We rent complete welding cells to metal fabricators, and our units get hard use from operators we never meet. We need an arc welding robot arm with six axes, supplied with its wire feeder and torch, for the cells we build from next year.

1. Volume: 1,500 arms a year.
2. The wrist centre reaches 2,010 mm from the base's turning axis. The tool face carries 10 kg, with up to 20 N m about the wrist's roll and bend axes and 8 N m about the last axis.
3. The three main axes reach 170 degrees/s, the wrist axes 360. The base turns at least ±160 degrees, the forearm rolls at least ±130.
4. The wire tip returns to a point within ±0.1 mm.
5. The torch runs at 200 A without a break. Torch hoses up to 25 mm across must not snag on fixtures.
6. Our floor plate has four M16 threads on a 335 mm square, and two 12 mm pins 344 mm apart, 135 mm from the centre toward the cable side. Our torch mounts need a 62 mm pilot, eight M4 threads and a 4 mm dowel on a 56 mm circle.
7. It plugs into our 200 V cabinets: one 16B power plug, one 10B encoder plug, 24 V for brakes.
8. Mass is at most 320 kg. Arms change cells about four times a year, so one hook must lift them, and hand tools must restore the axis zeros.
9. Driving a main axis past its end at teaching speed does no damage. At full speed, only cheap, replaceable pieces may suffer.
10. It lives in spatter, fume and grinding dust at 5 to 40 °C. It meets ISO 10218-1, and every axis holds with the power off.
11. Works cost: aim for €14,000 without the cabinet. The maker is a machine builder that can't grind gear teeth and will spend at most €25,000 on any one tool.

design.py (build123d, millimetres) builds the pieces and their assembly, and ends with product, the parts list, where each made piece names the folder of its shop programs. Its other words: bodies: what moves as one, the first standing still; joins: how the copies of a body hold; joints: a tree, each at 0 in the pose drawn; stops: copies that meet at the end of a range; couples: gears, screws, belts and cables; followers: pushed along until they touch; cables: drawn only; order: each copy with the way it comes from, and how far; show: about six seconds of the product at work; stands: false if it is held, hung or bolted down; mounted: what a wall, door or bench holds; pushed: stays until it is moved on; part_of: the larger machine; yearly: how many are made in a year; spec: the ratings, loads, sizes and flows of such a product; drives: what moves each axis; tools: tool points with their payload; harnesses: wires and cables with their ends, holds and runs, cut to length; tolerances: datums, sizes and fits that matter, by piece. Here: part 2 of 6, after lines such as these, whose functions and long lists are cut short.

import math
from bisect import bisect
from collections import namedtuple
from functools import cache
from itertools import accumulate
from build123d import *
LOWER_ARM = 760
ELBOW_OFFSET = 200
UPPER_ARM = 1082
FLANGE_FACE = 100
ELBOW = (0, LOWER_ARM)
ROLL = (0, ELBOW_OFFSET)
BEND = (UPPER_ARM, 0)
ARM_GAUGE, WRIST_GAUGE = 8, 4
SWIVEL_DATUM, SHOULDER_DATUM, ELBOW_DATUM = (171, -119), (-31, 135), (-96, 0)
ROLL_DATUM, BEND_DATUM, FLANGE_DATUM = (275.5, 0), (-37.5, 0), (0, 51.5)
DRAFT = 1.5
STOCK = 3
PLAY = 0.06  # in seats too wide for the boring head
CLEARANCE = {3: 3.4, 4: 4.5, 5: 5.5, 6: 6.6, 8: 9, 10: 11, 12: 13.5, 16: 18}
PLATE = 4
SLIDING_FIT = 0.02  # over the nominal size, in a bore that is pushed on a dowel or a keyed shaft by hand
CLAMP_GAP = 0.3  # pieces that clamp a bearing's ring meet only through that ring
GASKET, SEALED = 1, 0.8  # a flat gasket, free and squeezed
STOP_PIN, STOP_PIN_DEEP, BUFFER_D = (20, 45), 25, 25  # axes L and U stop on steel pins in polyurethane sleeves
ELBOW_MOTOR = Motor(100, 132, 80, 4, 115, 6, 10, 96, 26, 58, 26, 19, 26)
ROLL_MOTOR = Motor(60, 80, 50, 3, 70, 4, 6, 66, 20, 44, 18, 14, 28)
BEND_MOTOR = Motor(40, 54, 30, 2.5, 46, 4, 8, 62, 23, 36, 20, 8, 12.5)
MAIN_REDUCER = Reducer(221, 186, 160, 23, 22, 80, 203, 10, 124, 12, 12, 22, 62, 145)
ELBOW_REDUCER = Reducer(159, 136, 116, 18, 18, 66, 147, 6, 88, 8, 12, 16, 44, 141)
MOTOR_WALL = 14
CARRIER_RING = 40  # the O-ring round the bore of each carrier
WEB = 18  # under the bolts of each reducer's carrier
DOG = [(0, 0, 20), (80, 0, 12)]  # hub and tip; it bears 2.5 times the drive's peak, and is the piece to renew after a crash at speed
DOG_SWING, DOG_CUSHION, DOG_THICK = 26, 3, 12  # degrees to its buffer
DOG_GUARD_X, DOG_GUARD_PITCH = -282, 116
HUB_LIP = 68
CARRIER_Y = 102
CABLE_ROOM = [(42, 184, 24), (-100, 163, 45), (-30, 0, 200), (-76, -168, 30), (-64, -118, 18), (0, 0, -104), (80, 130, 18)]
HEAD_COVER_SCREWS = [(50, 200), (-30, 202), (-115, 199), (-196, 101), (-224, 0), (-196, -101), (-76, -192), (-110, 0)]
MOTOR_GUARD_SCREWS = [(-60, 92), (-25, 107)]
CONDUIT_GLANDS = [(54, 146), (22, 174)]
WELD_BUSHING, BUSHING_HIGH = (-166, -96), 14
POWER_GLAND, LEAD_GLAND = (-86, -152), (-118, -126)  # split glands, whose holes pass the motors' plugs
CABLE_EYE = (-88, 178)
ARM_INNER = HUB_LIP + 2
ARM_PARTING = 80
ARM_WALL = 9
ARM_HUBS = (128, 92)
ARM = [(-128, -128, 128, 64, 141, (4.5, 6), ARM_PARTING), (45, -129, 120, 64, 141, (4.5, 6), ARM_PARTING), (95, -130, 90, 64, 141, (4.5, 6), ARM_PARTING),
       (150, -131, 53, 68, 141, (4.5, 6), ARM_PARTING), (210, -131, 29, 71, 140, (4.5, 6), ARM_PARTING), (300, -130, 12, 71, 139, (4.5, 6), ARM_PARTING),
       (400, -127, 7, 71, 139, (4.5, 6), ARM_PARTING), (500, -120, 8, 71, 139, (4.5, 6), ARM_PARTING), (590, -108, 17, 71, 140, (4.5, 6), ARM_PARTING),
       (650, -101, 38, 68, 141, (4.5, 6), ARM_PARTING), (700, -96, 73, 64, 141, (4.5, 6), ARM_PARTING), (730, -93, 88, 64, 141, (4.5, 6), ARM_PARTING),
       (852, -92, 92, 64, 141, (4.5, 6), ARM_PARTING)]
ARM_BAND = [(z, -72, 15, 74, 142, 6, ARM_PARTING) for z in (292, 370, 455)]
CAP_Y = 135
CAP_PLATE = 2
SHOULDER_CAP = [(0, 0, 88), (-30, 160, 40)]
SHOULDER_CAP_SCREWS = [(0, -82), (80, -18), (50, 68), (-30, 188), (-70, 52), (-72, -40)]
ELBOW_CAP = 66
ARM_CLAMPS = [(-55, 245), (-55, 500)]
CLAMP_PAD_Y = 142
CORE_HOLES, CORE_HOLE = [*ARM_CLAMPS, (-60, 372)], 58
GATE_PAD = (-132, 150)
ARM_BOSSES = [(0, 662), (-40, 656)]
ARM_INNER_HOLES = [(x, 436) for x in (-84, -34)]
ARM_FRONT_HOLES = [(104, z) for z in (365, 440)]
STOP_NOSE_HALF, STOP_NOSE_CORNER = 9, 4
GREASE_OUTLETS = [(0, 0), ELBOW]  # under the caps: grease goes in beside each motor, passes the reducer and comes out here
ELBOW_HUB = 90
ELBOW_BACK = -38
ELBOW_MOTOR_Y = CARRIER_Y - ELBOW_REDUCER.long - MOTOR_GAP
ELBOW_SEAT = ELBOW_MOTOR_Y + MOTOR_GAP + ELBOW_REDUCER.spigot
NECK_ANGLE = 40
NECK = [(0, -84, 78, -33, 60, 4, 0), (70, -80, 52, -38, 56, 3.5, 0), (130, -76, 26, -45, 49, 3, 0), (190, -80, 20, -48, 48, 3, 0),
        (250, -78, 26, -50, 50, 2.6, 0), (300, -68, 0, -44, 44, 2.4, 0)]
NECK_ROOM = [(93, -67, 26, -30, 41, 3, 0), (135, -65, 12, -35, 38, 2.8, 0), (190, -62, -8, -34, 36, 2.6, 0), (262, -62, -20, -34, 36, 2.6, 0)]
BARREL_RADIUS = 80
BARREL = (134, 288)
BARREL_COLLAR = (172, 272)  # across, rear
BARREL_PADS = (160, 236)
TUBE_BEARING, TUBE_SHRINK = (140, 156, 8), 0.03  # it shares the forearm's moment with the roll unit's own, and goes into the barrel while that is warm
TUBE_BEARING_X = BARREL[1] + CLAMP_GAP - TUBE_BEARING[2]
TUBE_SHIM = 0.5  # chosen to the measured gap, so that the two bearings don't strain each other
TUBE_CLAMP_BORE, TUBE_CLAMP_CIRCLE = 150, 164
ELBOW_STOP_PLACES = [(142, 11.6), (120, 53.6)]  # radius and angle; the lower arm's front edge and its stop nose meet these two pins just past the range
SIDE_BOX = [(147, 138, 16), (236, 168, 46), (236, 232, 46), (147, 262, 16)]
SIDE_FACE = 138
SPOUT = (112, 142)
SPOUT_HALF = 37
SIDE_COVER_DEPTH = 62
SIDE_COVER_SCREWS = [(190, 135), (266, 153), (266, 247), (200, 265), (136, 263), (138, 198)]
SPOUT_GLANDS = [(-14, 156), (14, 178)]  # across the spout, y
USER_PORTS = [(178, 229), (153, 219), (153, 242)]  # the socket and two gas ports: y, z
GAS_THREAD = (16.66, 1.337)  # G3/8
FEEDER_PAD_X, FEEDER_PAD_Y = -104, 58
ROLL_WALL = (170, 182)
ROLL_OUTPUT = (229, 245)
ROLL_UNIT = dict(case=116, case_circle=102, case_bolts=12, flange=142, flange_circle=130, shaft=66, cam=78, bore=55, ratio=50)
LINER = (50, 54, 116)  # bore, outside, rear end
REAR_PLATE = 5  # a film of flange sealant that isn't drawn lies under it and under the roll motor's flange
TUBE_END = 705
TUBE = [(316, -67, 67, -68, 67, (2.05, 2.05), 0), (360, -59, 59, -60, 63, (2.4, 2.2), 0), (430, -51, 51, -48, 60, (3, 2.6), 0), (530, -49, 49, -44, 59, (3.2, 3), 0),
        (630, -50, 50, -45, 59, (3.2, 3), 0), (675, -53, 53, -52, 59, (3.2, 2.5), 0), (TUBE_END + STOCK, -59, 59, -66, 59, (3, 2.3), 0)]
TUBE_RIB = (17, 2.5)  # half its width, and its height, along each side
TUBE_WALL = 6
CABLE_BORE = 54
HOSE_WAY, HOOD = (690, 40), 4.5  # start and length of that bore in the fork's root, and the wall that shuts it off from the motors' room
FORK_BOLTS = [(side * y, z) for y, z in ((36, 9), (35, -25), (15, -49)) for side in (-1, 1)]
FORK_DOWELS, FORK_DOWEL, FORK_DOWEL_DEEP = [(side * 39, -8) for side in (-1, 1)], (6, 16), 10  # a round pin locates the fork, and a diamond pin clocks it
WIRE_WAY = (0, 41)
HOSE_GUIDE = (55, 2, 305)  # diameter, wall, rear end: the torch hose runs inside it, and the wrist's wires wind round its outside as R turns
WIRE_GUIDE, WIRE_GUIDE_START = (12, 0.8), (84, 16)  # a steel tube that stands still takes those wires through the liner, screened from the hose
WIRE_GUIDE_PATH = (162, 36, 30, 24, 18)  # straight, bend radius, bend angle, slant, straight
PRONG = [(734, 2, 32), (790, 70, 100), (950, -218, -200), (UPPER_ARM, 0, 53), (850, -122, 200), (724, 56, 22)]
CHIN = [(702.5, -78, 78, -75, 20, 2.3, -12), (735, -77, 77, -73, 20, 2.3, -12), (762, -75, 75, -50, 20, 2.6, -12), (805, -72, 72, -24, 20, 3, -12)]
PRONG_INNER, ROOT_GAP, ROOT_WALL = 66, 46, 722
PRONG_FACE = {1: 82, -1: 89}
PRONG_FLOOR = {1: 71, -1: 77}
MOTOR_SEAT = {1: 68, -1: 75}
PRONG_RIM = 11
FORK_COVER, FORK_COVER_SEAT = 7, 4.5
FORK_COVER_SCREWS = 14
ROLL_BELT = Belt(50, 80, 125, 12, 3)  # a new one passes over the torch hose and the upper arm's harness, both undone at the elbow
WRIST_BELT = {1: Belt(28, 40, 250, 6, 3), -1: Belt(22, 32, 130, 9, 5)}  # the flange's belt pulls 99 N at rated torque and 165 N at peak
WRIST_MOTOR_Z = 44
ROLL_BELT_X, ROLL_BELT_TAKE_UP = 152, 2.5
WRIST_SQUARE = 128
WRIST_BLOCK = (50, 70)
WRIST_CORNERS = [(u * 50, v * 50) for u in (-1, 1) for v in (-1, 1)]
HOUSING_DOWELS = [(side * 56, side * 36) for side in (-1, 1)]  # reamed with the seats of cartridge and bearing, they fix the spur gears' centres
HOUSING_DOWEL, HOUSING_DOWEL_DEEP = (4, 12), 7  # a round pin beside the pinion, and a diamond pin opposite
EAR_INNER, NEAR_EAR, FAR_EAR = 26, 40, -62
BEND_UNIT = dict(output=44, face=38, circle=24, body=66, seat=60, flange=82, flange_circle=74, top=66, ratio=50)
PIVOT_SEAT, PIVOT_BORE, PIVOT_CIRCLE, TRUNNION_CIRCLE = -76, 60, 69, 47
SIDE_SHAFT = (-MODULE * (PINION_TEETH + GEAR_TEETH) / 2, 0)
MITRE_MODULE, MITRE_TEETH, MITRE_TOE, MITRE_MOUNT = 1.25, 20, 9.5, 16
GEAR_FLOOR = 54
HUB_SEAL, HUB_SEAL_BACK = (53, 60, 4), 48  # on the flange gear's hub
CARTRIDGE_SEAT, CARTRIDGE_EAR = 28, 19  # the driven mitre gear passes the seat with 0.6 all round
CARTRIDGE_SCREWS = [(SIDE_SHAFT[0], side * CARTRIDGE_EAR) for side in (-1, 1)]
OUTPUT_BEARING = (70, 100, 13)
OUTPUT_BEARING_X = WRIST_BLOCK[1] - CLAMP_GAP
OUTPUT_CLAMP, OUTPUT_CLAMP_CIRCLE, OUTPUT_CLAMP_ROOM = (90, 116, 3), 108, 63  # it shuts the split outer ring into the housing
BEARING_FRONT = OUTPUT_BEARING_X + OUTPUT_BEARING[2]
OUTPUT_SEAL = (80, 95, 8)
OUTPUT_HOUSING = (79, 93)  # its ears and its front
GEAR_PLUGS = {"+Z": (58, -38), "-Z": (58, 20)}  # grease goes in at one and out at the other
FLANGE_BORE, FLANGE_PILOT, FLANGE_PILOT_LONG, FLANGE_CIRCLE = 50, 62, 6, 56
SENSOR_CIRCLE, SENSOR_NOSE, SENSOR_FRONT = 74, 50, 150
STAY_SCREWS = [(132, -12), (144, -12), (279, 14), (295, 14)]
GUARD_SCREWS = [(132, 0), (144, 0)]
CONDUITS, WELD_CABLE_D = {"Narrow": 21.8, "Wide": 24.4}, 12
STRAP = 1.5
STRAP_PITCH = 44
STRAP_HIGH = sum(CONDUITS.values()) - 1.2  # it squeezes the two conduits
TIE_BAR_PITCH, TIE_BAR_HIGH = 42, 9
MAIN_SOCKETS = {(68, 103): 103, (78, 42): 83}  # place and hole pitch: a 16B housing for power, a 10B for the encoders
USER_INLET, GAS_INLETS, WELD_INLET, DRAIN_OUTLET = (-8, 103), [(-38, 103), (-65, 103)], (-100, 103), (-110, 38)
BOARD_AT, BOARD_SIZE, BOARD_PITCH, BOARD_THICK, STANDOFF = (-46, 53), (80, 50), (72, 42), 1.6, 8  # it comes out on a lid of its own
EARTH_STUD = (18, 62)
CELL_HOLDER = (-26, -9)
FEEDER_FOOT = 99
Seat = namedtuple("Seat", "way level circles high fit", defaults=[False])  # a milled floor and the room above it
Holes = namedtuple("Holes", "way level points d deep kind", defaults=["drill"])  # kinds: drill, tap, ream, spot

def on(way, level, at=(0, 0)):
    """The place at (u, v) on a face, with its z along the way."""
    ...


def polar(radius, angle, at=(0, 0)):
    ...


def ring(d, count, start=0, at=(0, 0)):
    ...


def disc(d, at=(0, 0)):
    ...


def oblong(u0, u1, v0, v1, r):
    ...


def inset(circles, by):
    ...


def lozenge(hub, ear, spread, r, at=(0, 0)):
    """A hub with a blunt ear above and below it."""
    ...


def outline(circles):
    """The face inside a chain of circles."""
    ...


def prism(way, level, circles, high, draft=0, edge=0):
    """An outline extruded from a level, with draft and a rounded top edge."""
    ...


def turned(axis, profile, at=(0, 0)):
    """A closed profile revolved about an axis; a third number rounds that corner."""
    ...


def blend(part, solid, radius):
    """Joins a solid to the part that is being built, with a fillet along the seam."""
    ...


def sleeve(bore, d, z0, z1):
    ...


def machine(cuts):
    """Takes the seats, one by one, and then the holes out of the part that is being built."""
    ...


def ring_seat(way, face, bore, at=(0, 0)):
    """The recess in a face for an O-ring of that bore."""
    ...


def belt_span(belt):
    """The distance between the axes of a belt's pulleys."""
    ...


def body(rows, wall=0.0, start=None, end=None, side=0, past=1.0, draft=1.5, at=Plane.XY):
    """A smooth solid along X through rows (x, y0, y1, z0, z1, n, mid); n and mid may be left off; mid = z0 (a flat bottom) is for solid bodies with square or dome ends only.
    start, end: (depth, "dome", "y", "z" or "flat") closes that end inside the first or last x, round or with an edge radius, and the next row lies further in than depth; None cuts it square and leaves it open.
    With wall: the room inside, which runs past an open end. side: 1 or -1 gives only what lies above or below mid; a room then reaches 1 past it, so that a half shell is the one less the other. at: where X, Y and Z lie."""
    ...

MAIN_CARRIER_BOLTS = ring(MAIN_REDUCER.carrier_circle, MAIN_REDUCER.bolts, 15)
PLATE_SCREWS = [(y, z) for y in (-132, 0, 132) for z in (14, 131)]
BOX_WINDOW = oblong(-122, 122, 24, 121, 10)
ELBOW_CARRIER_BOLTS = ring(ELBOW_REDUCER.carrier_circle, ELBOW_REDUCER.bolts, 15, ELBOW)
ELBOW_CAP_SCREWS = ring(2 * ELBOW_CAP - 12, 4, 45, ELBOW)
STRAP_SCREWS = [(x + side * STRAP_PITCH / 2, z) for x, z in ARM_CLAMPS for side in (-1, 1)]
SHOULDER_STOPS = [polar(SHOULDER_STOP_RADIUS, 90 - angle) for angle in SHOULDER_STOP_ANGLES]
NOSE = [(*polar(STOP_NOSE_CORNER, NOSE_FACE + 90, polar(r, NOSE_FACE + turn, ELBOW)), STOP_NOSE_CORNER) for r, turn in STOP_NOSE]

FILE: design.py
LOWER_ARM_CUTS = [
    Seat("-Y", ARM_INNER, [(0, 0, 134), (-30, 110, 134)], 6.5),
    Seat("-Y", ARM_INNER, [(*ELBOW, 98), (-36, 668, 98)], 6.5),
    Seat("-Y", CARRIER_Y - 3, disc(MAIN_REDUCER.flange_d + 4), CARRIER_Y - 3 - ARM_INNER),
    Seat("-Y", CARRIER_Y - 3, disc(ELBOW_REDUCER.flange_d + 4, ELBOW), CARRIER_Y - 3 - ARM_INNER),
    Seat("-Y", CARRIER_Y, disc(MAIN_REDUCER.carrier_d + PLAY), 3, True),
    Seat("-Y", CARRIER_Y, disc(ELBOW_REDUCER.carrier_d + PLAY, ELBOW), 3, True),
    Seat("+Y", CAP_Y, inset(SHOULDER_CAP, -1), 8),
    Seat("+Y", CAP_Y, disc(2 * ELBOW_CAP + 2, ELBOW), 8),
    Seat("+Y", CARRIER_Y + WEB, disc(148), CAP_Y - CARRIER_Y - WEB),
    Seat("+Y", CARRIER_Y + WEB, disc(106, ELBOW), CAP_Y - CARRIER_Y - WEB),
    Seat("-X", GATE_PAD[0], disc(80, (ARM_PARTING, GATE_PAD[1])), 3),
    Holes("+Y", CARRIER_Y + WEB, MAIN_CARRIER_BOLTS, CLEARANCE[12], WEB),
    Holes("+Y", CARRIER_Y + WEB, ELBOW_CARRIER_BOLTS, CLEARANCE[8], WEB),
    Holes("+Y", CAP_Y, SHOULDER_CAP_SCREWS, 4, 8, "tap"),
    Holes("+Y", CAP_Y, ELBOW_CAP_SCREWS, 4, 8, "tap"),
    Holes("+Y", CLAMP_PAD_Y, STRAP_SCREWS, 5, 17, "tap"),
    *(Seat("-Y", ARM_INNER + STOP_PIN_DEEP, disc(STOP_PIN[0], at), STOP_PIN_DEEP, True) for at in SHOULDER_STOPS),
    Holes("+Y", CLAMP_PAD_Y, ARM_BOSSES, 6, 10, "tap"),
    Holes("-Y", ARM_INNER, ARM_INNER_HOLES, 6, 13, "tap"),
    ring_seat("-Y", CARRIER_Y, CARRIER_RING),
    ring_seat("-Y", CARRIER_Y, CARRIER_RING, ELBOW),
    Holes("+Y", CARRIER_Y + WEB, GREASE_OUTLETS, 10, WEB, "tap"),
    Holes("-Y", ARM_INNER, [SHOULDER_DATUM, (0, LOWER_ARM + ELBOW_DATUM[0])], ARM_GAUGE, 10, "ream"),
    Holes("+X", ARM_BAND[0][2], ARM_FRONT_HOLES, 8, 20, "tap"),
]


@cache
def lower_arm_skin():
    with BuildPart() as skin:
        add(body(ARM, start=(ARM_HUBS[0], "z"), end=(ARM_HUBS[1], "z"), at=Plane.ZX))
        add(body(ARM_BAND, at=Plane.ZX))
        add([prism("-Y", ARM_PARTING - 1, disc(40, at), ARM_PARTING - ARM_INNER + 2, 5) for at in SHOULDER_STOPS])
        add([prism(way, ARM_PARTING, NOSE, STOP_NOSE_HALF, DRAFT, 2) for way in ("+Y", "-Y")])
        add([prism("+Y", 125, disc(22, at), CLAMP_PAD_Y - 125, 5, 2) for at in ARM_BOSSES])
        blend(skin, [prism("+Y", 125, oblong(x - 38, x + 38, z - 15, z + 15, 8), CLAMP_PAD_Y - 125, 5) for x, z in ARM_CLAMPS], 2.5)
        add(prism("+Y", ARM_PARTING, oblong(GATE_PAD[0] - 2, GATE_PAD[0] + 8, GATE_PAD[1] - 21, GATE_PAD[1] + 21, 2), 19, DRAFT))
    return skin.part


@cache
def lower_arm_rooms():
    with BuildPart() as hollow:
        add(body([(*row[:4], row[4] - (6 if row[0] < 250 else 0), 3.5) for row in ARM[3:10]], ARM_WALL, at=Plane.ZX))
        add([prism("+Y", 55, disc(CORE_HOLE, hole), 40) for hole in CORE_HOLES])
        add([prism("+Y", ARM_INNER, [(x, z, 22), (x, z - 30, 22)], STOP_PIN_DEEP + 11, edge=6) for x, z in SHOULDER_STOPS], mode=Mode.SUBTRACT)
    hubs = [prism("+Y", 55, disc(reducer.flange_d - 1, at), CARRIER_Y - 61, DRAFT, 3) for reducer, at in ((MAIN_REDUCER, (0, 0)), (ELBOW_REDUCER, ELBOW))]
    wells = [prism("-Y", 146, disc(d, at), 146 - CARRIER_Y - WEB - STOCK, 3, 3) for d, at in ((144, (0, 0)), (102, ELBOW))]
    return [hollow.part, *hubs, *wells]


def make_lower_arm():
    with BuildPart() as arm:
        add(lower_arm_skin())
        add(lower_arm_rooms(), mode=Mode.SUBTRACT)
        machine(LOWER_ARM_CUTS)
    return arm.part


# Elbow housing and its side cover

ROLL_MOTOR_AT = (belt_span(ROLL_BELT), ELBOW_OFFSET)
ELBOW_CASE_BOLTS = ring(ELBOW_REDUCER.case_circle, ELBOW_REDUCER.bolts, 15)
ELBOW_PLUGS = ring(120, 2, 90)
ELBOW_STOPS = [polar(*place) for place in ELBOW_STOP_PLACES]
ROLL_CASE_BOLTS = ring(ROLL_UNIT["case_circle"], ROLL_UNIT["case_bolts"], 15, ROLL)
TUBE_CLAMP_SCREWS = ring(TUBE_CLAMP_CIRCLE, 12, 15, ROLL)
REAR_PLATE_SCREWS = [polar(73, angle, ROLL) for angle in (125, 180, 235)] + [(y, ELBOW_OFFSET + side * z) for y, z in ((40, 70), (108, 66)) for side in (-1, 1)]
FEEDER_PAD_SCREWS = [(y, z) for y in (12, 44) for z in (-28, 28)]
SPOUT_CORNERS = [(*polar(side * (SPOUT_HALF - 10), NECK_ANGLE + 90, polar(10, NECK_ANGLE, SPOUT)), 10) for side in (1, -1)]
SIDE_COVER = [(235, 169, 42), (235, 231, 42), (138, 261, 12), (114, 207, -12), *SPOUT_CORNERS, (161, 115, -12)]
SIDE_ROOM = [(158, 152, 12), (232, 172, 32), (232, 228, 32), (158, 248, 12)]
ELBOW_HOUSING_CUTS = [
    Seat("+Y", HUB_LIP, disc(2 * ELBOW_HUB + 16), 5),
    Seat("+Y", ELBOW_SEAT, disc(ELBOW_REDUCER.flange_d + 3), HUB_LIP - ELBOW_SEAT),
    Seat("+Y", ELBOW_MOTOR_Y + MOTOR_WALL, disc(ELBOW_REDUCER.body_d + PLAY), ELBOW_REDUCER.spigot + 3, True),
    Seat("+Y", ELBOW_MOTOR_Y - 4, disc(ELBOW_MOTOR.pilot), MOTOR_WALL + 4, True),
    Holes("+Y", ELBOW_SEAT, ELBOW_CASE_BOLTS, 6, 14, "tap"),
    Holes("+Y", ELBOW_MOTOR_Y + MOTOR_WALL, ring(ELBOW_MOTOR.circle, 4, 45), 6, MOTOR_WALL, "tap"),
    Holes("+Y", ELBOW_MOTOR_Y + MOTOR_WALL, ELBOW_PLUGS, 10, MOTOR_WALL, "tap"),
    Seat("+Y", SIDE_FACE, oblong(65, 305, 90, 300, 26), 4),
    Holes("+Y", SIDE_FACE, SIDE_COVER_SCREWS, 4, 9, "tap"),
    Seat("-Y", ELBOW_MOTOR_Y, disc(138), 4),
    Seat("+X", BARREL[1], disc(190, ROLL), 4),
    Seat("+X", ROLL_WALL[1], disc(ROLL_UNIT["case"] + PLAY, ROLL), 4, True),
    Seat("-X", BARREL[0], [(*ROLL, 83), (118.5, 128, 10), (118.5, 272, 10)], 40),
    Seat("-X", ROLL_WALL[0], disc(116, ROLL), 4),
    Holes("-X", ROLL_WALL[0], ROLL_CASE_BOLTS, CLEARANCE[5], ROLL_WALL[1] - ROLL_WALL[0]),
    Holes("-X", BARREL[0], REAR_PLATE_SCREWS, 4, 9, "tap"),
    Seat("-X", FEEDER_PAD_X, oblong(-26, 86, -70, 70, 26), 6),
    Holes("-X", FEEDER_PAD_X, FEEDER_PAD_SCREWS, 6, 14, "tap"),
    ring_seat("-Y", ELBOW_MOTOR_Y, ELBOW_MOTOR.pilot),
    Seat("+X", TUBE_BEARING_X - TUBE_SHIM, disc(TUBE_BEARING[1] - TUBE_SHRINK, ROLL), BARREL[1] - TUBE_BEARING_X + TUBE_SHIM, True),
    Holes("+X", BARREL[1], TUBE_CLAMP_SCREWS, 3, 8, "tap"),
    Holes("+Y", FEEDER_PAD_Y, [ELBOW_DATUM], ARM_GAUGE, FEEDER_PAD_Y, "ream"),
    Holes("+Z", ELBOW_OFFSET + BARREL_COLLAR[0] / 2, [ROLL_DATUM], WRIST_GAUGE, 14, "ream"),
    *(Seat("+Y", HUB_LIP - STOP_PIN_DEEP, disc(STOP_PIN[0], at), STOP_PIN_DEEP, True) for at in ELBOW_STOPS),
]


def neck(rows):
    return body([(u, -v1, -v0, *rest) for u, v0, v1, *rest in rows], at=Plane(Rot(0, -NECK_ANGLE, 0) * Rot(-90, 0, 0)))


@cache
def elbow_housing_skin():
    with BuildPart() as skin:
        add(turned("Y", [(0, ELBOW_BACK), (ELBOW_HUB - 1, ELBOW_BACK, 9), (ELBOW_HUB + 1, 0), (ELBOW_HUB - 1, HUB_LIP + STOCK), (0, HUB_LIP + STOCK)]))
        blend(skin, neck(NECK), 8)
        blend(skin, prism("+X", BARREL[0] - STOCK, disc(2 * BARREL_RADIUS, ROLL), BARREL[1] - BARREL[0] + 2 * STOCK), 10)
        with BuildPart() as side_box:
            add(prism("+Y", 0, [(u - 20 * (r < 20), v, r) for u, v, r in SIDE_BOX], SIDE_FACE, 2.5))
            split(bisect_by=Plane.YZ.offset(BARREL[0] - STOCK))
        add(prism("+Y", SIDE_FACE - 9, inset(SIDE_COVER, -0.5), 9 + STOCK))
        blend(skin, prism("-Y", 0, [(152, 58, 24), (196, 92, 24)], 52, 3, 8), 6)
        add(prism("+Y", 0, oblong(FEEDER_PAD_X - 4, -60, -44, 44, 8), FEEDER_PAD_Y, DRAFT))
        add(turned("X", [(0, BARREL_COLLAR[1] - 6), (BARREL_RADIUS - 1, BARREL_COLLAR[1] - 6), (BARREL_COLLAR[0] / 2, BARREL_COLLAR[1], 3),
                         (BARREL_COLLAR[0] / 2, BARREL[1] + STOCK), (0, BARREL[1] + STOCK)], ROLL))
        for boss in (disc(44, ELBOW_STOPS[0]), [(*ELBOW_STOPS[1], 20), (*polar(118, NECK_ANGLE), 20)]):
            add([prism("+Y", 0, boss, HUB_LIP, DRAFT), prism("-Y", 0, boss, 20, DRAFT, 12)])
        top = ELBOW_OFFSET + BARREL_RADIUS
        add([prism(way, 0, oblong(x - 13, x + 13, top - 12, top + 7, 4), 24, DRAFT, 3) for x in BARREL_PADS for way in ("+Y", "-Y")])
    return skin.part


@cache
def elbow_housing_rooms():
    wall, spigot, pilot = ELBOW_MOTOR_Y + MOTOR_WALL + STOCK, ELBOW_REDUCER.body_d / 2 - STOCK, ELBOW_MOTOR.pilot / 2 - STOCK
    hub = turned("Y", [(0, -55), (76, -55), (74, ELBOW_MOTOR_Y - STOCK, 4), (pilot, ELBOW_MOTOR_Y - STOCK), (pilot, wall), (spigot, wall),
                       (spigot, ELBOW_SEAT + STOCK), (78, ELBOW_SEAT + STOCK), (78, 78), (0, 78)])
    with BuildPart() as barrel:
        add(prism("-Y", SIDE_FACE + 8, SIDE_ROOM, 100, edge=5))
        add(prism("+X", ROLL_WALL[0] - STOCK, disc(2 * BARREL_RADIUS + 2, ROLL), 130), mode=Mode.SUBTRACT)
        add(prism("+X", 122, [(*ROLL, 66), (111, 150, 10), (111, 250, 10)], ROLL_WALL[0] - STOCK - 122))
        add(turned("X", [(0, 150), (43, 150), (43, ROLL_WALL[1] + 4), (73.5, ROLL_WALL[1] + 4, 4), (73.5, 300), (0, 300)], ROLL))
        add(neck(NECK_ROOM))
        add([prism("-Y", HUB_LIP, disc(36, at), STOP_PIN_DEEP + 8, edge=6) for at in ELBOW_STOPS], mode=Mode.SUBTRACT)
    return [hub, barrel.part]


def make_elbow_housing():
    with BuildPart() as housing:
        add(elbow_housing_skin())
        add(elbow_housing_rooms(), mode=Mode.SUBTRACT)
        machine(ELBOW_HOUSING_CUTS)
    return housing.part


def cover_port(y, at, angle):
    """A place on the side cover's drafted wall, looking outward at that angle."""
    return Pos(at[0], SIDE_FACE - 2, at[1]) * Rot(0, -angle, 0) * Rot(0, 0, DRAFT) * Pos(0, y - SIDE_FACE + 2, 0) * Rot(0, 90, 0)


SPOUT_PLACES = [cover_port(y, polar(across, NECK_ANGLE + 90, SPOUT), NECK_ANGLE + 180) for across, y in SPOUT_GLANDS]
COVER_REAR = SIDE_COVER[2][0] - SIDE_COVER[2][2]
USER_OUTLET, *GAS_OUTLETS = (cover_port(y, (COVER_REAR, z), 180) for y, z in USER_PORTS)
COVER_PORTS = [*((place, 25, 1.5) for place in SPOUT_PLACES), (USER_OUTLET, 20, 1.5), *((place, *GAS_THREAD) for place in GAS_OUTLETS)]
ELBOW_COVER_CUTS = [
    Seat("-Y", SIDE_FACE, oblong(65, 305, 90, 300, 26), 3),
    Holes("-Y", SIDE_FACE, SIDE_COVER_SCREWS, CLEARANCE[4], 18),
    Holes("+Y", SIDE_FACE + SIDE_COVER_DEPTH, SIDE_COVER_SCREWS, 9, SIDE_COVER_DEPTH - 18, "spot"),
]


def elbow_cover_form(wall, roof):
    """The cover's dome, which falls away toward the front."""
    base, top = SIDE_FACE - 2, SIDE_FACE + SIDE_COVER_DEPTH
    with BuildPart() as form:
        add(prism("+Y", base, inset(SIDE_COVER, wall), top - base + 4, DRAFT))
        add(prism("+Y", base - 1, inset(oblong(20, 284, 92, 281, 58), roof), top - base + 1 - roof, 1, 36 - roof), mode=Mode.INTERSECT)
    return form.part


@cache
def elbow_cover_skin():
    with BuildPart() as room:
        add(elbow_cover_form(6, 5))
        for x, z in SIDE_COVER_SCREWS:
            outward = math.degrees(math.atan2(z - ELBOW_OFFSET, x - sum(BARREL) / 2))
            add(prism("+Y", SIDE_FACE - 4, [(x, z, 7.5), (*polar(14, outward, (x, z)), 7.5)], 70, -DRAFT), mode=Mode.SUBTRACT)
    with BuildPart() as skin:
        add(elbow_cover_form(0, 0))
        add(room.part, mode=Mode.SUBTRACT)
    return skin.part


def make_elbow_cover():
    with BuildPart() as cover:
        add(elbow_cover_skin())
        machine(ELBOW_COVER_CUTS)
        for place, d, _ in COVER_PORTS:
            with Locations(place):
                Hole(d / 2, 14)
    return cover.part


# Roll tube

ROLL_OUTPUT_BOLTS = ring(ROLL_UNIT["flange_circle"], 12, 15)
ROLL_TUBE_CUTS = [
    Seat("-X", ROLL_OUTPUT[1], disc(190), 4),
    Seat("-X", ROLL_OUTPUT[1] + 10, disc(ROLL_UNIT["case"] + PLAY), 10, True),
    Holes("-X", ROLL_OUTPUT[1], ROLL_OUTPUT_BOLTS, 6, 16, "tap"),
    Seat("+X", TUBE_END, disc(210), 4),
    Holes("+X", TUBE_END, FORK_BOLTS, 8, 17, "tap"),
    Holes("+X", TUBE_END, FORK_DOWELS, FORK_DOWEL[0], FORK_DOWEL_DEEP, "ream"),
    Holes("+X", TUBE_END, [WIRE_WAY], 18, 26),
    Holes("+Z", TUBE_BEARING[0] / 2 + 2, [ROLL_DATUM], WRIST_GAUGE, 7, "ream"),
    Seat("+X", TUBE_END - 26, disc(HOSE_GUIDE[0] + 0.1), 26, True),
]


@cache
def roll_tube_skin():
    with BuildPart() as skin:
        add(turned("X", [(0, ROLL_OUTPUT[1] - STOCK), (72, ROLL_OUTPUT[1] - STOCK), (72, 324, 4), (55, 327), (0, 327)]))
        blend(skin, body(TUBE), 3)
        half, high = TUBE_RIB
        rib = [(x, y0 - high, y1 + high, -half, half, 6, 0) for x, y0, y1, *_ in TUBE[:-1]]
        add(body([*rib, (TUBE_END - 2, *rib[-1][1:])], draft=4))  # it runs out into the flare
    return skin.part


@cache
def roll_tube_rooms():
    with BuildPart() as room:
        add(body(TUBE[1:-1], TUBE_WALL, past=5))
        add(turned("X", [(0, 230), (55, 230), (55, 268), (63, 276), (63, 308), (50, 358), (HOSE_GUIDE[0] / 2 - 2, 358), (HOSE_GUIDE[0] / 2 - 2, 720), (0, 720)]))
    return [room.part]


def make_roll_tube():
    with BuildPart() as tube:
        add(roll_tube_skin())
        add(roll_tube_rooms(), mode=Mode.SUBTRACT)
        machine(ROLL_TUBE_CUTS)
        add(on("+X", 0) * sleeve(*TUBE_BEARING[:2], ROLL_OUTPUT[1], TUBE_BEARING_X + TUBE_BEARING[2]), mode=Mode.SUBTRACT)
    return tube.part


def make_hose_guide():
    d, wall, rear = HOSE_GUIDE
    with BuildPart() as guide:
        add(turned("Z", [(d / 2 - wall, rear, 0.6), (d / 2, rear, 0.6), (d / 2, TUBE_END, 0.6), (d / 2 - wall, TUBE_END, 0.6)]))
    return guide.part


def wire_guide_line():
    (x, z), (first, radius, angle, slant, last) = WIRE_GUIDE_START, WIRE_GUIDE_PATH
    with BuildLine() as path:
        Line((x, z), (x + first, z))
        rise = JernArc((x + first, z), (1, 0), radius, angle)
        middle = PolarLine(rise @ 1, slant, angle)
        fall = JernArc(middle @ 1, middle % 1, radius, -angle)
        PolarLine(fall @ 1, last, 0)
    return Plane.XZ * path.wire()


def make_wire_guide():
    line, (d, wall) = wire_guide_line(), WIRE_GUIDE
    with BuildPart() as guide:
        with BuildSketch(Plane(line @ 0, z_dir=line % 0)):
            Circle(d / 2)
            Circle(d / 2 - wall, mode=Mode.SUBTRACT)
        sweep(path=line)
    return guide.part


# Fork and its covers. Side 1 holds the bend drive, side -1 the flange drive.

SIDE_WAY = {1: "+Y", -1: "-Y"}
WRIST_MOTOR_AT = {side: (UPPER_ARM - math.sqrt(belt_span(belt) ** 2 - WRIST_MOTOR_Z ** 2), WRIST_MOTOR_Z) for side, belt in WRIST_BELT.items()}
MOTOR_PLATE_SLOTS = [(x, -36) for x in (-15, 0, 15)]
MOTOR_PLATE_SCREWS = {side: [(x + u, z + v) for u, v in MOTOR_PLATE_SLOTS] for side, (x, z) in WRIST_MOTOR_AT.items()}
PRONG_SIDE = [(u + 2 * (u < 740), v, r) for u, v, r in PRONG]  # without the stock on the root
RIM_LINE = outline(inset(PRONG_SIDE, 7)).outer_wire()
RIM_SCREWS = [(round(p.X, 1), round(p.Y, 1)) for p in (RIM_LINE @ (k / FORK_COVER_SCREWS) for k in range(FORK_COVER_SCREWS))]
BEND_CASE_BOLTS = ring(BEND_UNIT["flange_circle"], 8, 22.5, BEND)
PIVOT_SCREWS = ring(PIVOT_CIRCLE, 4, -12, BEND)
FORK_CUTS = [
    *(Seat(SIDE_WAY[side], side * PRONG_FACE[side], oblong(675, 1165, -85, 118, 26), 4) for side in SIDE_WAY),
    *(Seat(SIDE_WAY[side], side * MOTOR_SEAT[side], oblong(x - 27, x + 27, z - 47, z + 22.5, 6), 4) for side, (x, z) in WRIST_MOTOR_AT.items()),
    Seat("+Y", BEND_UNIT["seat"], disc(BEND_UNIT["flange"] + 1, BEND), PRONG_FLOOR[1] - BEND_UNIT["seat"] + 1),
    Seat("+Y", 42, disc(BEND_UNIT["body"], BEND), BEND_UNIT["seat"] - 42, True),
    Seat("-Y", PIVOT_SEAT, disc(80, BEND), 3),
    Seat("-Y", -PRONG_INNER + 1, disc(PIVOT_BORE, BEND), -PIVOT_SEAT - PRONG_INNER + 1, True),
    *(Holes(SIDE_WAY[side], side * PRONG_FACE[side], RIM_SCREWS, 4, 8, "tap") for side in SIDE_WAY),
    *(Holes(SIDE_WAY[side], side * MOTOR_SEAT[side], MOTOR_PLATE_SCREWS[side], 4, 9, "tap") for side in SIDE_WAY),
    Holes("+Y", BEND_UNIT["seat"], BEND_CASE_BOLTS, 4, 11.5, "tap"),
    Holes("-Y", PIVOT_SEAT, PIVOT_SCREWS, 4, 10, "tap"),
    Seat("-X", TUBE_END, oblong(-118, 118, -102, 118, 26), 4),
    Holes("-X", TUBE_END, FORK_BOLTS, CLEARANCE[8], ROOT_WALL - TUBE_END),
    Holes("-X", TUBE_END, FORK_DOWELS, FORK_DOWEL[0] + SLIDING_FIT, 8, "ream"),
    Holes("-X", TUBE_END, [WIRE_WAY], 18, 14),
    Seat("-Z", WRIST_MOTOR_Z - 27.5, [(ROOT_WALL + 9, side * 42, 9) for side in (-1, 1)], 92),  # under the bolts' heads
    Holes("+Y", BEND_UNIT["seat"], [(UPPER_ARM + BEND_DATUM[0], BEND_DATUM[1])], WRIST_GAUGE, 17, "ream"),  # the bend unit's flange shuts it
]


@cache
def fork_skin():
    with BuildPart() as skin:
        for side, way in SIDE_WAY.items():
            add(prism(way, 0, PRONG, PRONG_FACE[side] + STOCK, 1.1))
        add(body(CHIN, draft=0))
        for side in SIDE_WAY:
            add(prism(SIDE_WAY[-side], side * (PRONG_FACE[side] + 4), inset(PRONG_SIDE, PRONG_RIM), PRONG_FACE[side] + 4 - PRONG_FLOOR[side], 2, 2.2), mode=Mode.SUBTRACT)
        add(prism("-Y", PIVOT_SEAT, disc(79, BEND), 2.5, 5))
    return skin.part

@cache
def fork_rooms():
    with BuildPart() as gap:
        add(prism("+Z", -90, oblong(864, 1200, -PRONG_INNER, PRONG_INNER, 60), 195))
        add(prism("+Z", -90, [(ROOT_WALL + 5, -ROOT_GAP + 3, 3), (790, -ROOT_GAP - 40, -40), (930, 0, PRONG_INNER - 1), (790, ROOT_GAP + 40, -40), (ROOT_WALL + 5, ROOT_GAP - 3, 3)], 90 + WRIST_MOTOR_Z - 27))
        add(turned("Y", [(30, 44), (46, 44, 3), (48, PRONG_INNER + 1), (30, PRONG_INNER + 1)], BEND), mode=Mode.SUBTRACT)
        add(turned("Y", [(0, PIVOT_SEAT - 4), (27, PIVOT_SEAT - 4), (27, 0), (30, 0), (30, PRONG_FLOOR[1]), (0, PRONG_FLOOR[1])], BEND))
        add(prism("+X", HOSE_WAY[0], disc(CABLE_BORE), HOSE_WAY[1], edge=6))
    with BuildPart() as motor_room:
        add(prism("+Y", -PRONG_FLOOR[-1] - 5, oblong(718, 856, WRIST_MOTOR_Z - 22, WRIST_MOTOR_Z + 22, 5), PRONG_FLOOR[1] + PRONG_FLOOR[-1] + 10))
        add(prism("+X", HOSE_WAY[0], disc(CABLE_BORE + 2 * HOOD), HOSE_WAY[1] + HOOD, edge=6 + HOOD), mode=Mode.SUBTRACT)
    return [gap.part, motor_room.part]


def make_fork():
    with BuildPart() as fork:
        add(fork_skin())
        add(fork_rooms(), mode=Mode.SUBTRACT)
        machine(FORK_CUTS)
    return fork.part


def fork_cover_cuts(side):
    face = PRONG_FACE[side]
    return [Seat(SIDE_WAY[-side], side * face, oblong(675, 1165, -85, 118, 26), 3),
            Holes(SIDE_WAY[side], side * (face + FORK_COVER), RIM_SCREWS, 11, FORK_COVER - FORK_COVER_SEAT, "spot"),
            Holes(SIDE_WAY[side], side * (face + FORK_COVER_SEAT), RIM_SCREWS, CLEARANCE[4], FORK_COVER_SEAT)]


@cache
def fork_cover_skin(side):
    with BuildPart() as skin:
        add(prism(SIDE_WAY[side], side * (PRONG_FACE[side] - 2), inset(PRONG_SIDE, 1.5), FORK_COVER + 2, 3, 3))
        add(prism(SIDE_WAY[side], side * (PRONG_FACE[side] - 2), inset(PRONG_SIDE, PRONG_RIM), 5.5, 10, 2.2), mode=Mode.SUBTRACT)
    return skin.part


def fork_cover(side):
    with BuildPart() as cover:
        add(fork_cover_skin(side))
        machine(fork_cover_cuts(side))
    return cover.part


def make_bend_belt_cover():
    return fork_cover(1)


def make_flange_belt_cover():
    return fork_cover(-1)


# Wrist body and output housing

WRIST_OUTLINE = oblong(-WRIST_SQUARE / 2, WRIST_SQUARE / 2, -WRIST_SQUARE / 2, WRIST_SQUARE / 2, 16)
BEND_OUTPUT_BOLTS = ring(BEND_UNIT["circle"], 6)
TRUNNION_SCREWS = ring(TRUNNION_CIRCLE, 4, 45)
EAR_RADIUS = 45
MITRE_PLUG = (0, SIDE_SHAFT[0])
GREASE_WAYS = [Holes(way, side * level, [at], *hole) for way, side, reach in (("+Z", 1, 50), ("-Z", -1, 30))
               for level, at, deep in ((WRIST_SQUARE / 2, GEAR_PLUGS[way], reach), (EAR_RADIUS + 0.5, MITRE_PLUG, 29.5)) for hole in ((5, deep), (6, 10, "tap"))]
HOUSING_REAR = WRIST_BLOCK[1]  # metal on metal, with a film of flange sealant that isn't drawn
OUTPUT_CLAMP_SCREWS = ring(OUTPUT_CLAMP_CIRCLE, 12, 15)
WRIST_BODY_CUTS = [
    Seat("+X", WRIST_BLOCK[1], oblong(-90, 90, -90, 90, 26), 3),
    Seat("+X", OUTPUT_CLAMP_ROOM, disc(OUTPUT_CLAMP[1] + 1), WRIST_BLOCK[1] - OUTPUT_CLAMP_ROOM),
    Seat("+X", GEAR_FLOOR, disc(87), OUTPUT_CLAMP_ROOM - GEAR_FLOOR),
    Seat("+X", HUB_SEAL_BACK - 1, disc(HUB_SEAL[0] + 2), GEAR_FLOOR - HUB_SEAL_BACK + 1),
    Seat("+X", GEAR_FLOOR - HUB_SEAL[2], disc(HUB_SEAL[1]), HUB_SEAL[2], True),
    Seat("+X", GEAR_FLOOR - 3, lozenge(14.6, CARTRIDGE_EAR - 0.5, 3.5, 5.5, SIDE_SHAFT), WRIST_BLOCK[1] - GEAR_FLOOR + 3),
    Seat("+X", 0, disc(CARTRIDGE_SEAT, SIDE_SHAFT), GEAR_FLOOR - 3, True),
    Holes("+X", GEAR_FLOOR - 3, CARTRIDGE_SCREWS, 3, 7, "tap"),
    Holes("+X", WRIST_BLOCK[1], WRIST_CORNERS, 5, 12.5, "tap"),
    Holes("+X", WRIST_BLOCK[1], HOUSING_DOWELS, HOUSING_DOWEL[0], HOUSING_DOWEL_DEEP, "ream"),
    Seat("+Y", NEAR_EAR, disc(98), 6),
    Seat("+Y", BEND_UNIT["face"], disc(BEND_UNIT["output"]), NEAR_EAR - BEND_UNIT["face"], True),
    Holes("+Y", BEND_UNIT["face"], BEND_OUTPUT_BOLTS, CLEARANCE[5], 7),
    Seat("-Y", FAR_EAR - 1.5, oblong(-75, 100, -80, 80, 26), 4),
    Seat("-Y", FAR_EAR, disc(62), 1.5),
    Seat("-Y", -EAR_INNER + 1, disc(35), -FAR_EAR - EAR_INNER + 1, True),
    Holes("-Y", FAR_EAR, TRUNNION_SCREWS, 4, 8, "tap"),
    Holes("-Y", EAR_INNER, BEND_OUTPUT_BOLTS, 9.5, 6, "spot"),
    Holes("+Y", NEAR_EAR, [BEND_DATUM], WRIST_GAUGE, NEAR_EAR - EAR_INNER, "ream"),
]
OUTPUT_HOUSING_CUTS = [
    Seat("-X", HOUSING_REAR, oblong(-90, 90, -90, 90, 26), 3),
    Seat("-X", BEARING_FRONT, disc(OUTPUT_BEARING[1]), BEARING_FRONT - HOUSING_REAR, True),
    Seat("+X", OUTPUT_HOUSING[1], disc(140), 3),
    Seat("+X", OUTPUT_HOUSING[1] - OUTPUT_SEAL[2], disc(OUTPUT_SEAL[1]), OUTPUT_SEAL[2], True),
    Holes("+X", OUTPUT_HOUSING[0] + 3, WRIST_CORNERS, 10, 3, "spot"),
    Holes("+X", OUTPUT_HOUSING[0], WRIST_CORNERS, CLEARANCE[5], OUTPUT_HOUSING[0] - HOUSING_REAR),
    Holes("-X", HOUSING_REAR, OUTPUT_CLAMP_SCREWS, 3, 8, "tap"),
    Holes("-X", HOUSING_REAR, HOUSING_DOWELS, HOUSING_DOWEL[0] + SLIDING_FIT, 5.5, "ream"),
    Holes("+X", OUTPUT_HOUSING[1], [FLANGE_DATUM], WRIST_GAUGE, 5, "ream"),
]


@cache
def wrist_body_skin():
    front = WRIST_BLOCK[1] + 2
    with BuildPart() as skin:
        for y0, y1 in ((EAR_INNER - 0.5, NEAR_EAR + 4), (FAR_EAR - 4.5, -EAR_INNER + 0.5)):
            add(prism("-X", front, oblong(y0, y1, -70, 70, 4), 120, 1.1))
        add(prism("+Y", -70, [(0, 0, EAR_RADIUS), (80, -46, 4), (80, 46, 4)], 140), mode=Mode.INTERSECT)
        add(prism("-X", front, WRIST_OUTLINE, front - WRIST_BLOCK[0], DRAFT, 3))
        add(prism("-X", GEAR_FLOOR, disc(HUB_SEAL[1] + 10), GEAR_FLOOR - HUB_SEAL_BACK, 15))
        add(prism("+X", HUB_SEAL_BACK, disc(FLANGE_BORE + 1.4), 24, 2), mode=Mode.SUBTRACT)
    return skin.part


def make_wrist_body():
    with BuildPart() as wrist:
        add(wrist_body_skin())
        machine(WRIST_BODY_CUTS)
        for way in GREASE_WAYS:
            machine([way])
    return wrist.part


@cache
def output_housing_skin():
    rear = HOUSING_REAR - 2
    with BuildPart() as skin:
        add(prism("+X", rear, WRIST_OUTLINE, OUTPUT_HOUSING[0] + 2 - rear, 2, 4))
        add(prism("+X", rear, disc(WRIST_SQUARE - 2), OUTPUT_HOUSING[1] - OUTPUT_SEAL[2] - rear, 2, 2))
        add(prism("+X", rear, disc(116), OUTPUT_HOUSING[1] + 2 - rear, 2))
        add(prism("-X", OUTPUT_HOUSING[1] + 3, disc(89), 32, 2), mode=Mode.SUBTRACT)
    return skin.part


def make_output_housing():
    with BuildPart() as housing:
        add(output_housing_skin())
        machine(OUTPUT_HOUSING_CUTS)
    return housing.part


# Flat pieces

Blank = namedtuple("Blank", "circles thick holes windows tapped", defaults=[(), ()])  # holes: (points, d); tapped: (points, d, pitch)
SOCKET_SCREWS = {pitch: [(u * pitch / 2, v * 16) for u in (-1, 1) for v in (-1, 1)] for pitch in MAIN_SOCKETS.values()}  # heavy-duty housings: holes 103 or 83 x 32, cut-out 86 or 66 x 35
MAIN_SOCKET_SCREWS = [(y + u, z + v) for (y, z), pitch in MAIN_SOCKETS.items() for u, v in SOCKET_SCREWS[pitch]]
LID_SCREWS = [(BOARD_AT[0] + u * (BOARD_SIZE[0] / 2 + 6.5), BOARD_AT[1] + v * 20) for u in (-1, 1) for v in (-1, 1)]
ROLL_COVER_SCREWS = [(u * 38, ELBOW_OFFSET + v * 44) for u in (-1, 1) for v in (-1, 1)]
GUIDE_SCREWS = [(side * 9, ELBOW_OFFSET + 46) for side in (-1, 1)]
ROLL_COVER_X = BARREL[0] - REAR_PLATE - SEALED - CAP_PLATE
BOARD_HOLES = [(u * BOARD_PITCH[0] / 2, v * BOARD_PITCH[1] / 2) for u in (-1, 1) for v in (-1, 1)]
BOARD_POSTS = [(BOARD_AT[0] + u, BOARD_AT[1] + v) for u, v in BOARD_HOLES]
ROLL_MOTOR_BOLTS = ring(ROLL_MOTOR.circle, 4, 45, ROLL_MOTOR_AT)


def slot(at, play, d):
    return [(at[0] - play, at[1], d / 2), (at[0] + play, at[1], d / 2)]


def panel(at, wide, high, r):
    return oblong(at[0] - wide / 2, at[0] + wide / 2, at[1] - high / 2, at[1] + high / 2, r)


BOARD_WINDOW = panel(BOARD_AT, BOARD_SIZE[0] + 2, BOARD_SIZE[1] + 2, 2)
CONNECTOR_PLATE = Blank(oblong(-140, 140, 6, 139, 8), PLATE, [(PLATE_SCREWS, CLEARANCE[5])], [BOARD_WINDOW, *(panel(at, pitch - 17, 35, 2) for at, pitch in MAIN_SOCKETS.items())],
                        [(MAIN_SOCKET_SCREWS + LID_SCREWS, 4, 0.7), ([EARTH_STUD], 6, 1), ([USER_INLET], 20, 1.5), ([*GAS_INLETS, DRAIN_OUTLET], *GAS_THREAD), ([WELD_INLET], 25, 1.5)])
BATTERY_LID = Blank(panel(BOARD_AT, BOARD_SIZE[0] + 24, BOARD_SIZE[1] + 12, 5), PLATE, [(LID_SCREWS, CLEARANCE[4])], [], [(BOARD_POSTS, 3, 0.5)])
HEAD_COVER = Blank(inset(CABLE_ROOM, -1), PLATE, [(HEAD_COVER_SCREWS + MOTOR_GUARD_SCREWS, CLEARANCE[5])], [],
                   [(CONDUIT_GLANDS, 25, 1.5), ([POWER_GLAND], 32, 1.5), ([WELD_BUSHING, LEAD_GLAND], 20, 1.5), ([CABLE_EYE], 8, 1.25)])
SHOULDER_CAP_BLANK = Blank(SHOULDER_CAP, CAP_PLATE, [(SHOULDER_CAP_SCREWS, CLEARANCE[4])])
ELBOW_CAP_BLANK = Blank(disc(2 * ELBOW_CAP), CAP_PLATE, [([(x, z - LOWER_ARM) for x, z in ELBOW_CAP_SCREWS], CLEARANCE[4])])
ROLL_GLAND = (104, 153)
ROLL_WINDOW = panel(ROLL, 88, 100, 40)  # the belt is hooked on and its tension read through it
ROLL_MOTOR_PLATE = Blank([(*ROLL, 82), (116, 138, 10), (116, 262, 10)], REAR_PLATE, [([ROLL_MOTOR_AT], ROLL_MOTOR.pilot + 0.5)],
                         [ROLL_WINDOW, *(slot(screw, ROLL_BELT_TAKE_UP, CLEARANCE[4]) for screw in REAR_PLATE_SCREWS)], [(ROLL_MOTOR_BOLTS + ROLL_COVER_SCREWS, 4, 0.7), ([ROLL_GLAND], 25, 1.5)])
ROLL_BELT_COVER = Blank(panel(ROLL, 100, 112, 14), CAP_PLATE, [([ROLL], LINER[1] + 1)], [slot(screw, ROLL_BELT_TAKE_UP, CLEARANCE[4]) for screw in ROLL_COVER_SCREWS],
                        [(GUIDE_SCREWS, 4, 0.7)])
WRIST_MOTOR_PLATE = Blank(oblong(-23, 23, -44, 22, 5), 3, [([(0, 0)], BEND_MOTOR.pilot + 0.5), (ring(BEND_MOTOR.circle, 4, 45), CLEARANCE[4])],
                          [slot(screw, 2, CLEARANCE[4]) for screw in MOTOR_PLATE_SLOTS])  # the slots set the belt's tension
OUTPUT_CLAMP_RING = Blank(disc(OUTPUT_CLAMP[1]), OUTPUT_CLAMP[2], [(OUTPUT_CLAMP_SCREWS, CLEARANCE[3]), ([(0, 0)], OUTPUT_CLAMP[0])])
TUBE_CLAMP_RING = Blank(disc(BARREL_COLLAR[0]), 3, [(ring(TUBE_CLAMP_CIRCLE, 12, 15), CLEARANCE[3]), ([(0, 0)], TUBE_CLAMP_BORE)])
TUBE_SHIM_RING = Blank(disc(TUBE_BEARING[1] - 0.4), TUBE_SHIM, [([(0, 0)], TUBE_CLAMP_BORE)])
STOP_DOG = Blank(DOG, DOG_THICK, [([(0, 0)], 12.4)])
TORCH_STAY = Blank([(*screw, 6.5) for screw in (*STAY_SCREWS[:2], STAY_SCREWS[3], STAY_SCREWS[2])], 3, [(STAY_SCREWS, CLEARANCE[4])])
TORCH_GUARD = Blank([(*GUARD_SCREWS[0], 6), (216, 0, 5)], 4, [(GUARD_SCREWS, CLEARANCE[4])])
GASKETS = {
    "Connector gasket": Blank(CONNECTOR_PLATE.circles, GASKET, CONNECTOR_PLATE.holes, [BOX_WINDOW]),
    "Battery gasket": Blank(BATTERY_LID.circles, GASKET, BATTERY_LID.holes, [BOARD_WINDOW]),
    "Head gasket": Blank(HEAD_COVER.circles, 2 * GASKET, HEAD_COVER.holes, [inset(CABLE_ROOM, 13)]),  # twice as thick, for a rim as cast
    "Elbow gasket": Blank(SIDE_COVER, GASKET, [(SIDE_COVER_SCREWS, CLEARANCE[4])], [SIDE_ROOM]),
    "Roll gasket": Blank(ROLL_BELT_COVER.circles, GASKET, [(ROLL_COVER_SCREWS, CLEARANCE[4])], [ROLL_WINDOW]),
    "Fork gasket": Blank(inset(PRONG_SIDE, 1.5), GASKET, [(RIM_SCREWS, CLEARANCE[4])], [inset(PRONG_SIDE, PRONG_RIM + 0.3)]),
}


def flat_piece(blank):
    with BuildPart() as piece:
        extrude(outline(blank.circles), blank.thick)
        for window in blank.windows:
            extrude(outline(window), blank.thick, mode=Mode.SUBTRACT)
        for points, d, *_ in (*blank.holes, *blank.tapped):
            with Locations(*points):
                Hole(d / 2)
    return piece.part


def make_connector_plate():
    return flat_piece(CONNECTOR_PLATE)


def make_head_cover():
    return flat_piece(HEAD_COVER)


def make_shoulder_cap():
    return flat_piece(SHOULDER_CAP_BLANK)


def make_elbow_cap():
    return flat_piece(ELBOW_CAP_BLANK)


def make_roll_motor_plate():
    return flat_piece(ROLL_MOTOR_PLATE)


@cache
def make_wrist_motor_plate():
    return flat_piece(WRIST_MOTOR_PLATE)


def make_stop_dog():
    return flat_piece(STOP_DOG)


@cache
def make_torch_stay():
    return flat_piece(TORCH_STAY)


def make_torch_guard():
    return flat_piece(TORCH_GUARD)


def make_battery_lid():
    return flat_piece(BATTERY_LID)


def make_roll_belt_cover():
    return flat_piece(ROLL_BELT_COVER)


def make_connector_gasket():
    return flat_piece(GASKETS["Connector gasket"])


def make_battery_gasket():
    return flat_piece(GASKETS["Battery gasket"])


def make_head_gasket():
    return flat_piece(GASKETS["Head gasket"])


def make_elbow_gasket():
    return flat_piece(GASKETS["Elbow gasket"])


def make_roll_gasket():
    return flat_piece(GASKETS["Roll gasket"])


@cache
def make_fork_gasket():
    return flat_piece(GASKETS["Fork gasket"])


def make_output_clamp_ring():
    return flat_piece(OUTPUT_CLAMP_RING)


def make_tube_clamp_ring():
    return flat_piece(TUBE_CLAMP_RING)


def make_tube_shim():
    return flat_piece(TUBE_SHIM_RING)


def make_battery_board():
    with BuildPart() as board:
        with BuildSketch():
            Rectangle(*BOARD_SIZE)
            with Locations(*BOARD_HOLES):
                Circle(1.6, mode=Mode.SUBTRACT)
            with Locations(CELL_HOLDER), Locations((2.75, 6), (49.23, -6)):  # the pegs of a Keystone 2460 holder
                Circle(1.32, mode=Mode.SUBTRACT)
        extrude(amount=BOARD_THICK)
    return board.part


# Bent pieces: the middle line of the sheet in x and z, and holes as (leg, place on that leg, y, diameter). Bends have an inner radius of one thickness.

Strip = namedtuple("Strip", "line wide thick corner holes")
FEEDER_SCREWS = [(x, y) for x in (-126, -152) for y in (12, 44)]
FEEDER_BRACKET_Y = 28
MOTOR_GUARD_X = -28


def saddle(inside, high, pitch, wide, screw, tie_holes):
    leg, end, foot = (inside + STRAP) / 2, pitch / 2 + 1.2 * screw, STRAP / 2
    line = [(-end, foot), (-leg, foot), (-leg, high + foot), (leg, high + foot), (leg, foot), (end, foot)]
    return Strip(line, wide, STRAP, 3, [(index, (side * pitch / 2, foot), 0, CLEARANCE[screw]) for index, side in ((0, -1), (4, 1))] + tie_holes)


CONDUIT_CLAMP = saddle(CONDUITS["Wide"], STRAP_HIGH, STRAP_PITCH, 20, 5, [(2, (x, STRAP_HIGH + STRAP / 2), 0, 5) for x in (-5, 5)])
TIE_BAR = saddle(22, TIE_BAR_HIGH - STRAP, TIE_BAR_PITCH, 60, 4, [(2, (0, TIE_BAR_HIGH - STRAP / 2), y, 6) for y in (-19, 0, 19)])
DOG_GUARD = saddle(96, 55, DOG_GUARD_PITCH, 62, 5, [])
FEEDER_BRACKET = Strip([(FEEDER_PAD_X - 2, -42), (FEEDER_PAD_X - 2, FEEDER_FOOT - 2), (-164, FEEDER_FOOT - 2)], 58, 4, 6,
                       [(0, (FEEDER_PAD_X - 2, z), y - FEEDER_BRACKET_Y, CLEARANCE[6]) for y, z in FEEDER_PAD_SCREWS]
                       + [(1, (x, FEEDER_FOOT - 2), y - FEEDER_BRACKET_Y, CLEARANCE[6]) for x, y in FEEDER_SCREWS])
GUIDE_FOOT = WIRE_GUIDE_START[1] + WIRE_GUIDE[0] / 2 + 1
GUIDE_BRACKET = Strip([(ROLL_COVER_X - 1, 54), (ROLL_COVER_X - 1, 35), (110, 35), (110, GUIDE_FOOT), (94, GUIDE_FOOT)], 30, 2, 4,
                      [(0, (ROLL_COVER_X - 1, z - ELBOW_OFFSET), y, CLEARANCE[4]) for y, z in GUIDE_SCREWS])  # it reaches round the liner's seal
MOTOR_GUARD = Strip([(118, STRAP / 2), (67.25, STRAP / 2), (67.25, 108)], 96, STRAP, 10, [(0, (y, STRAP / 2), MOTOR_GUARD_X - x, CLEARANCE[5]) for x, y in MOTOR_GUARD_SCREWS])


def bent_piece(strip):
    with BuildPart() as piece:
        with BuildLine(Plane.XZ) as middle:
            FilletPolyline(*strip.line, radius=1.5 * strip.thick)
        (x0, z0), (x1, z1) = strip.line[:2]
        with BuildSketch(Plane((x0, 0, z0), x_dir=(0, 1, 0), z_dir=(x1 - x0, 0, z1 - z0))):
            Rectangle(strip.wide, strip.thick)
        sweep(path=middle.wire())
        corners = [(x, side * strip.wide / 2, z) for x, z in (strip.line[0], strip.line[-1]) for side in (-1, 1)]
        fillet([piece.edges().sort_by_distance(corner)[0] for corner in corners], strip.corner)
        for leg, (x, z), y, d in strip.holes:
            (x0, z0), (x1, z1) = strip.line[leg:leg + 2]
            with Locations(Plane((x, y, z), z_dir=(z0 - z1, 0, x1 - x0))):
                Cylinder(d / 2, 2 * strip.thick, mode=Mode.SUBTRACT)
    return piece.part


@cache
def make_conduit_clamp():
    return bent_piece(CONDUIT_CLAMP)


@cache
def make_tie_bar():
    return bent_piece(TIE_BAR)


def make_dog_guard():
    return bent_piece(DOG_GUARD)


def make_feeder_bracket():
    return bent_piece(FEEDER_BRACKET)


def make_guide_bracket():
    return bent_piece(GUIDE_BRACKET)


def make_motor_guard():
    return bent_piece(MOTOR_GUARD)


# Turned pieces: outside and bore as steps (diameter, from, to), with a second diameter for a taper

Round = namedtuple("Round", "outside bore cuts reliefs", defaults=[(), (), ()])
EDGE = 0.3
SHAFT_FLAT = 1
FLANGE_BOLTS = ring(FLANGE_CIRCLE, 8, 22.5)
FLANGE_DOWEL = polar(FLANGE_CIRCLE / 2, 90)
GEAR_BOLTS = ring(59, 8)
SENSOR_BOLTS = ring(SENSOR_CIRCLE, 4, 45)
LINER_SCREWS = ring(78, 4, 45)
PILOT_ROOT = FLANGE_FACE - FLANGE_PILOT_LONG
GEAR_FACE = (58, OUTPUT_BEARING_X)
PINION_FACE = (57, 66)
LINER_SEAT = ROLL_OUTPUT[1] + 4
JOURNAL = 8.005
SHAFT_END = MITRE_TOE + CLAMP_GAP  # the end screw clamps gear, inner rings and spacer against the shaft's shoulder
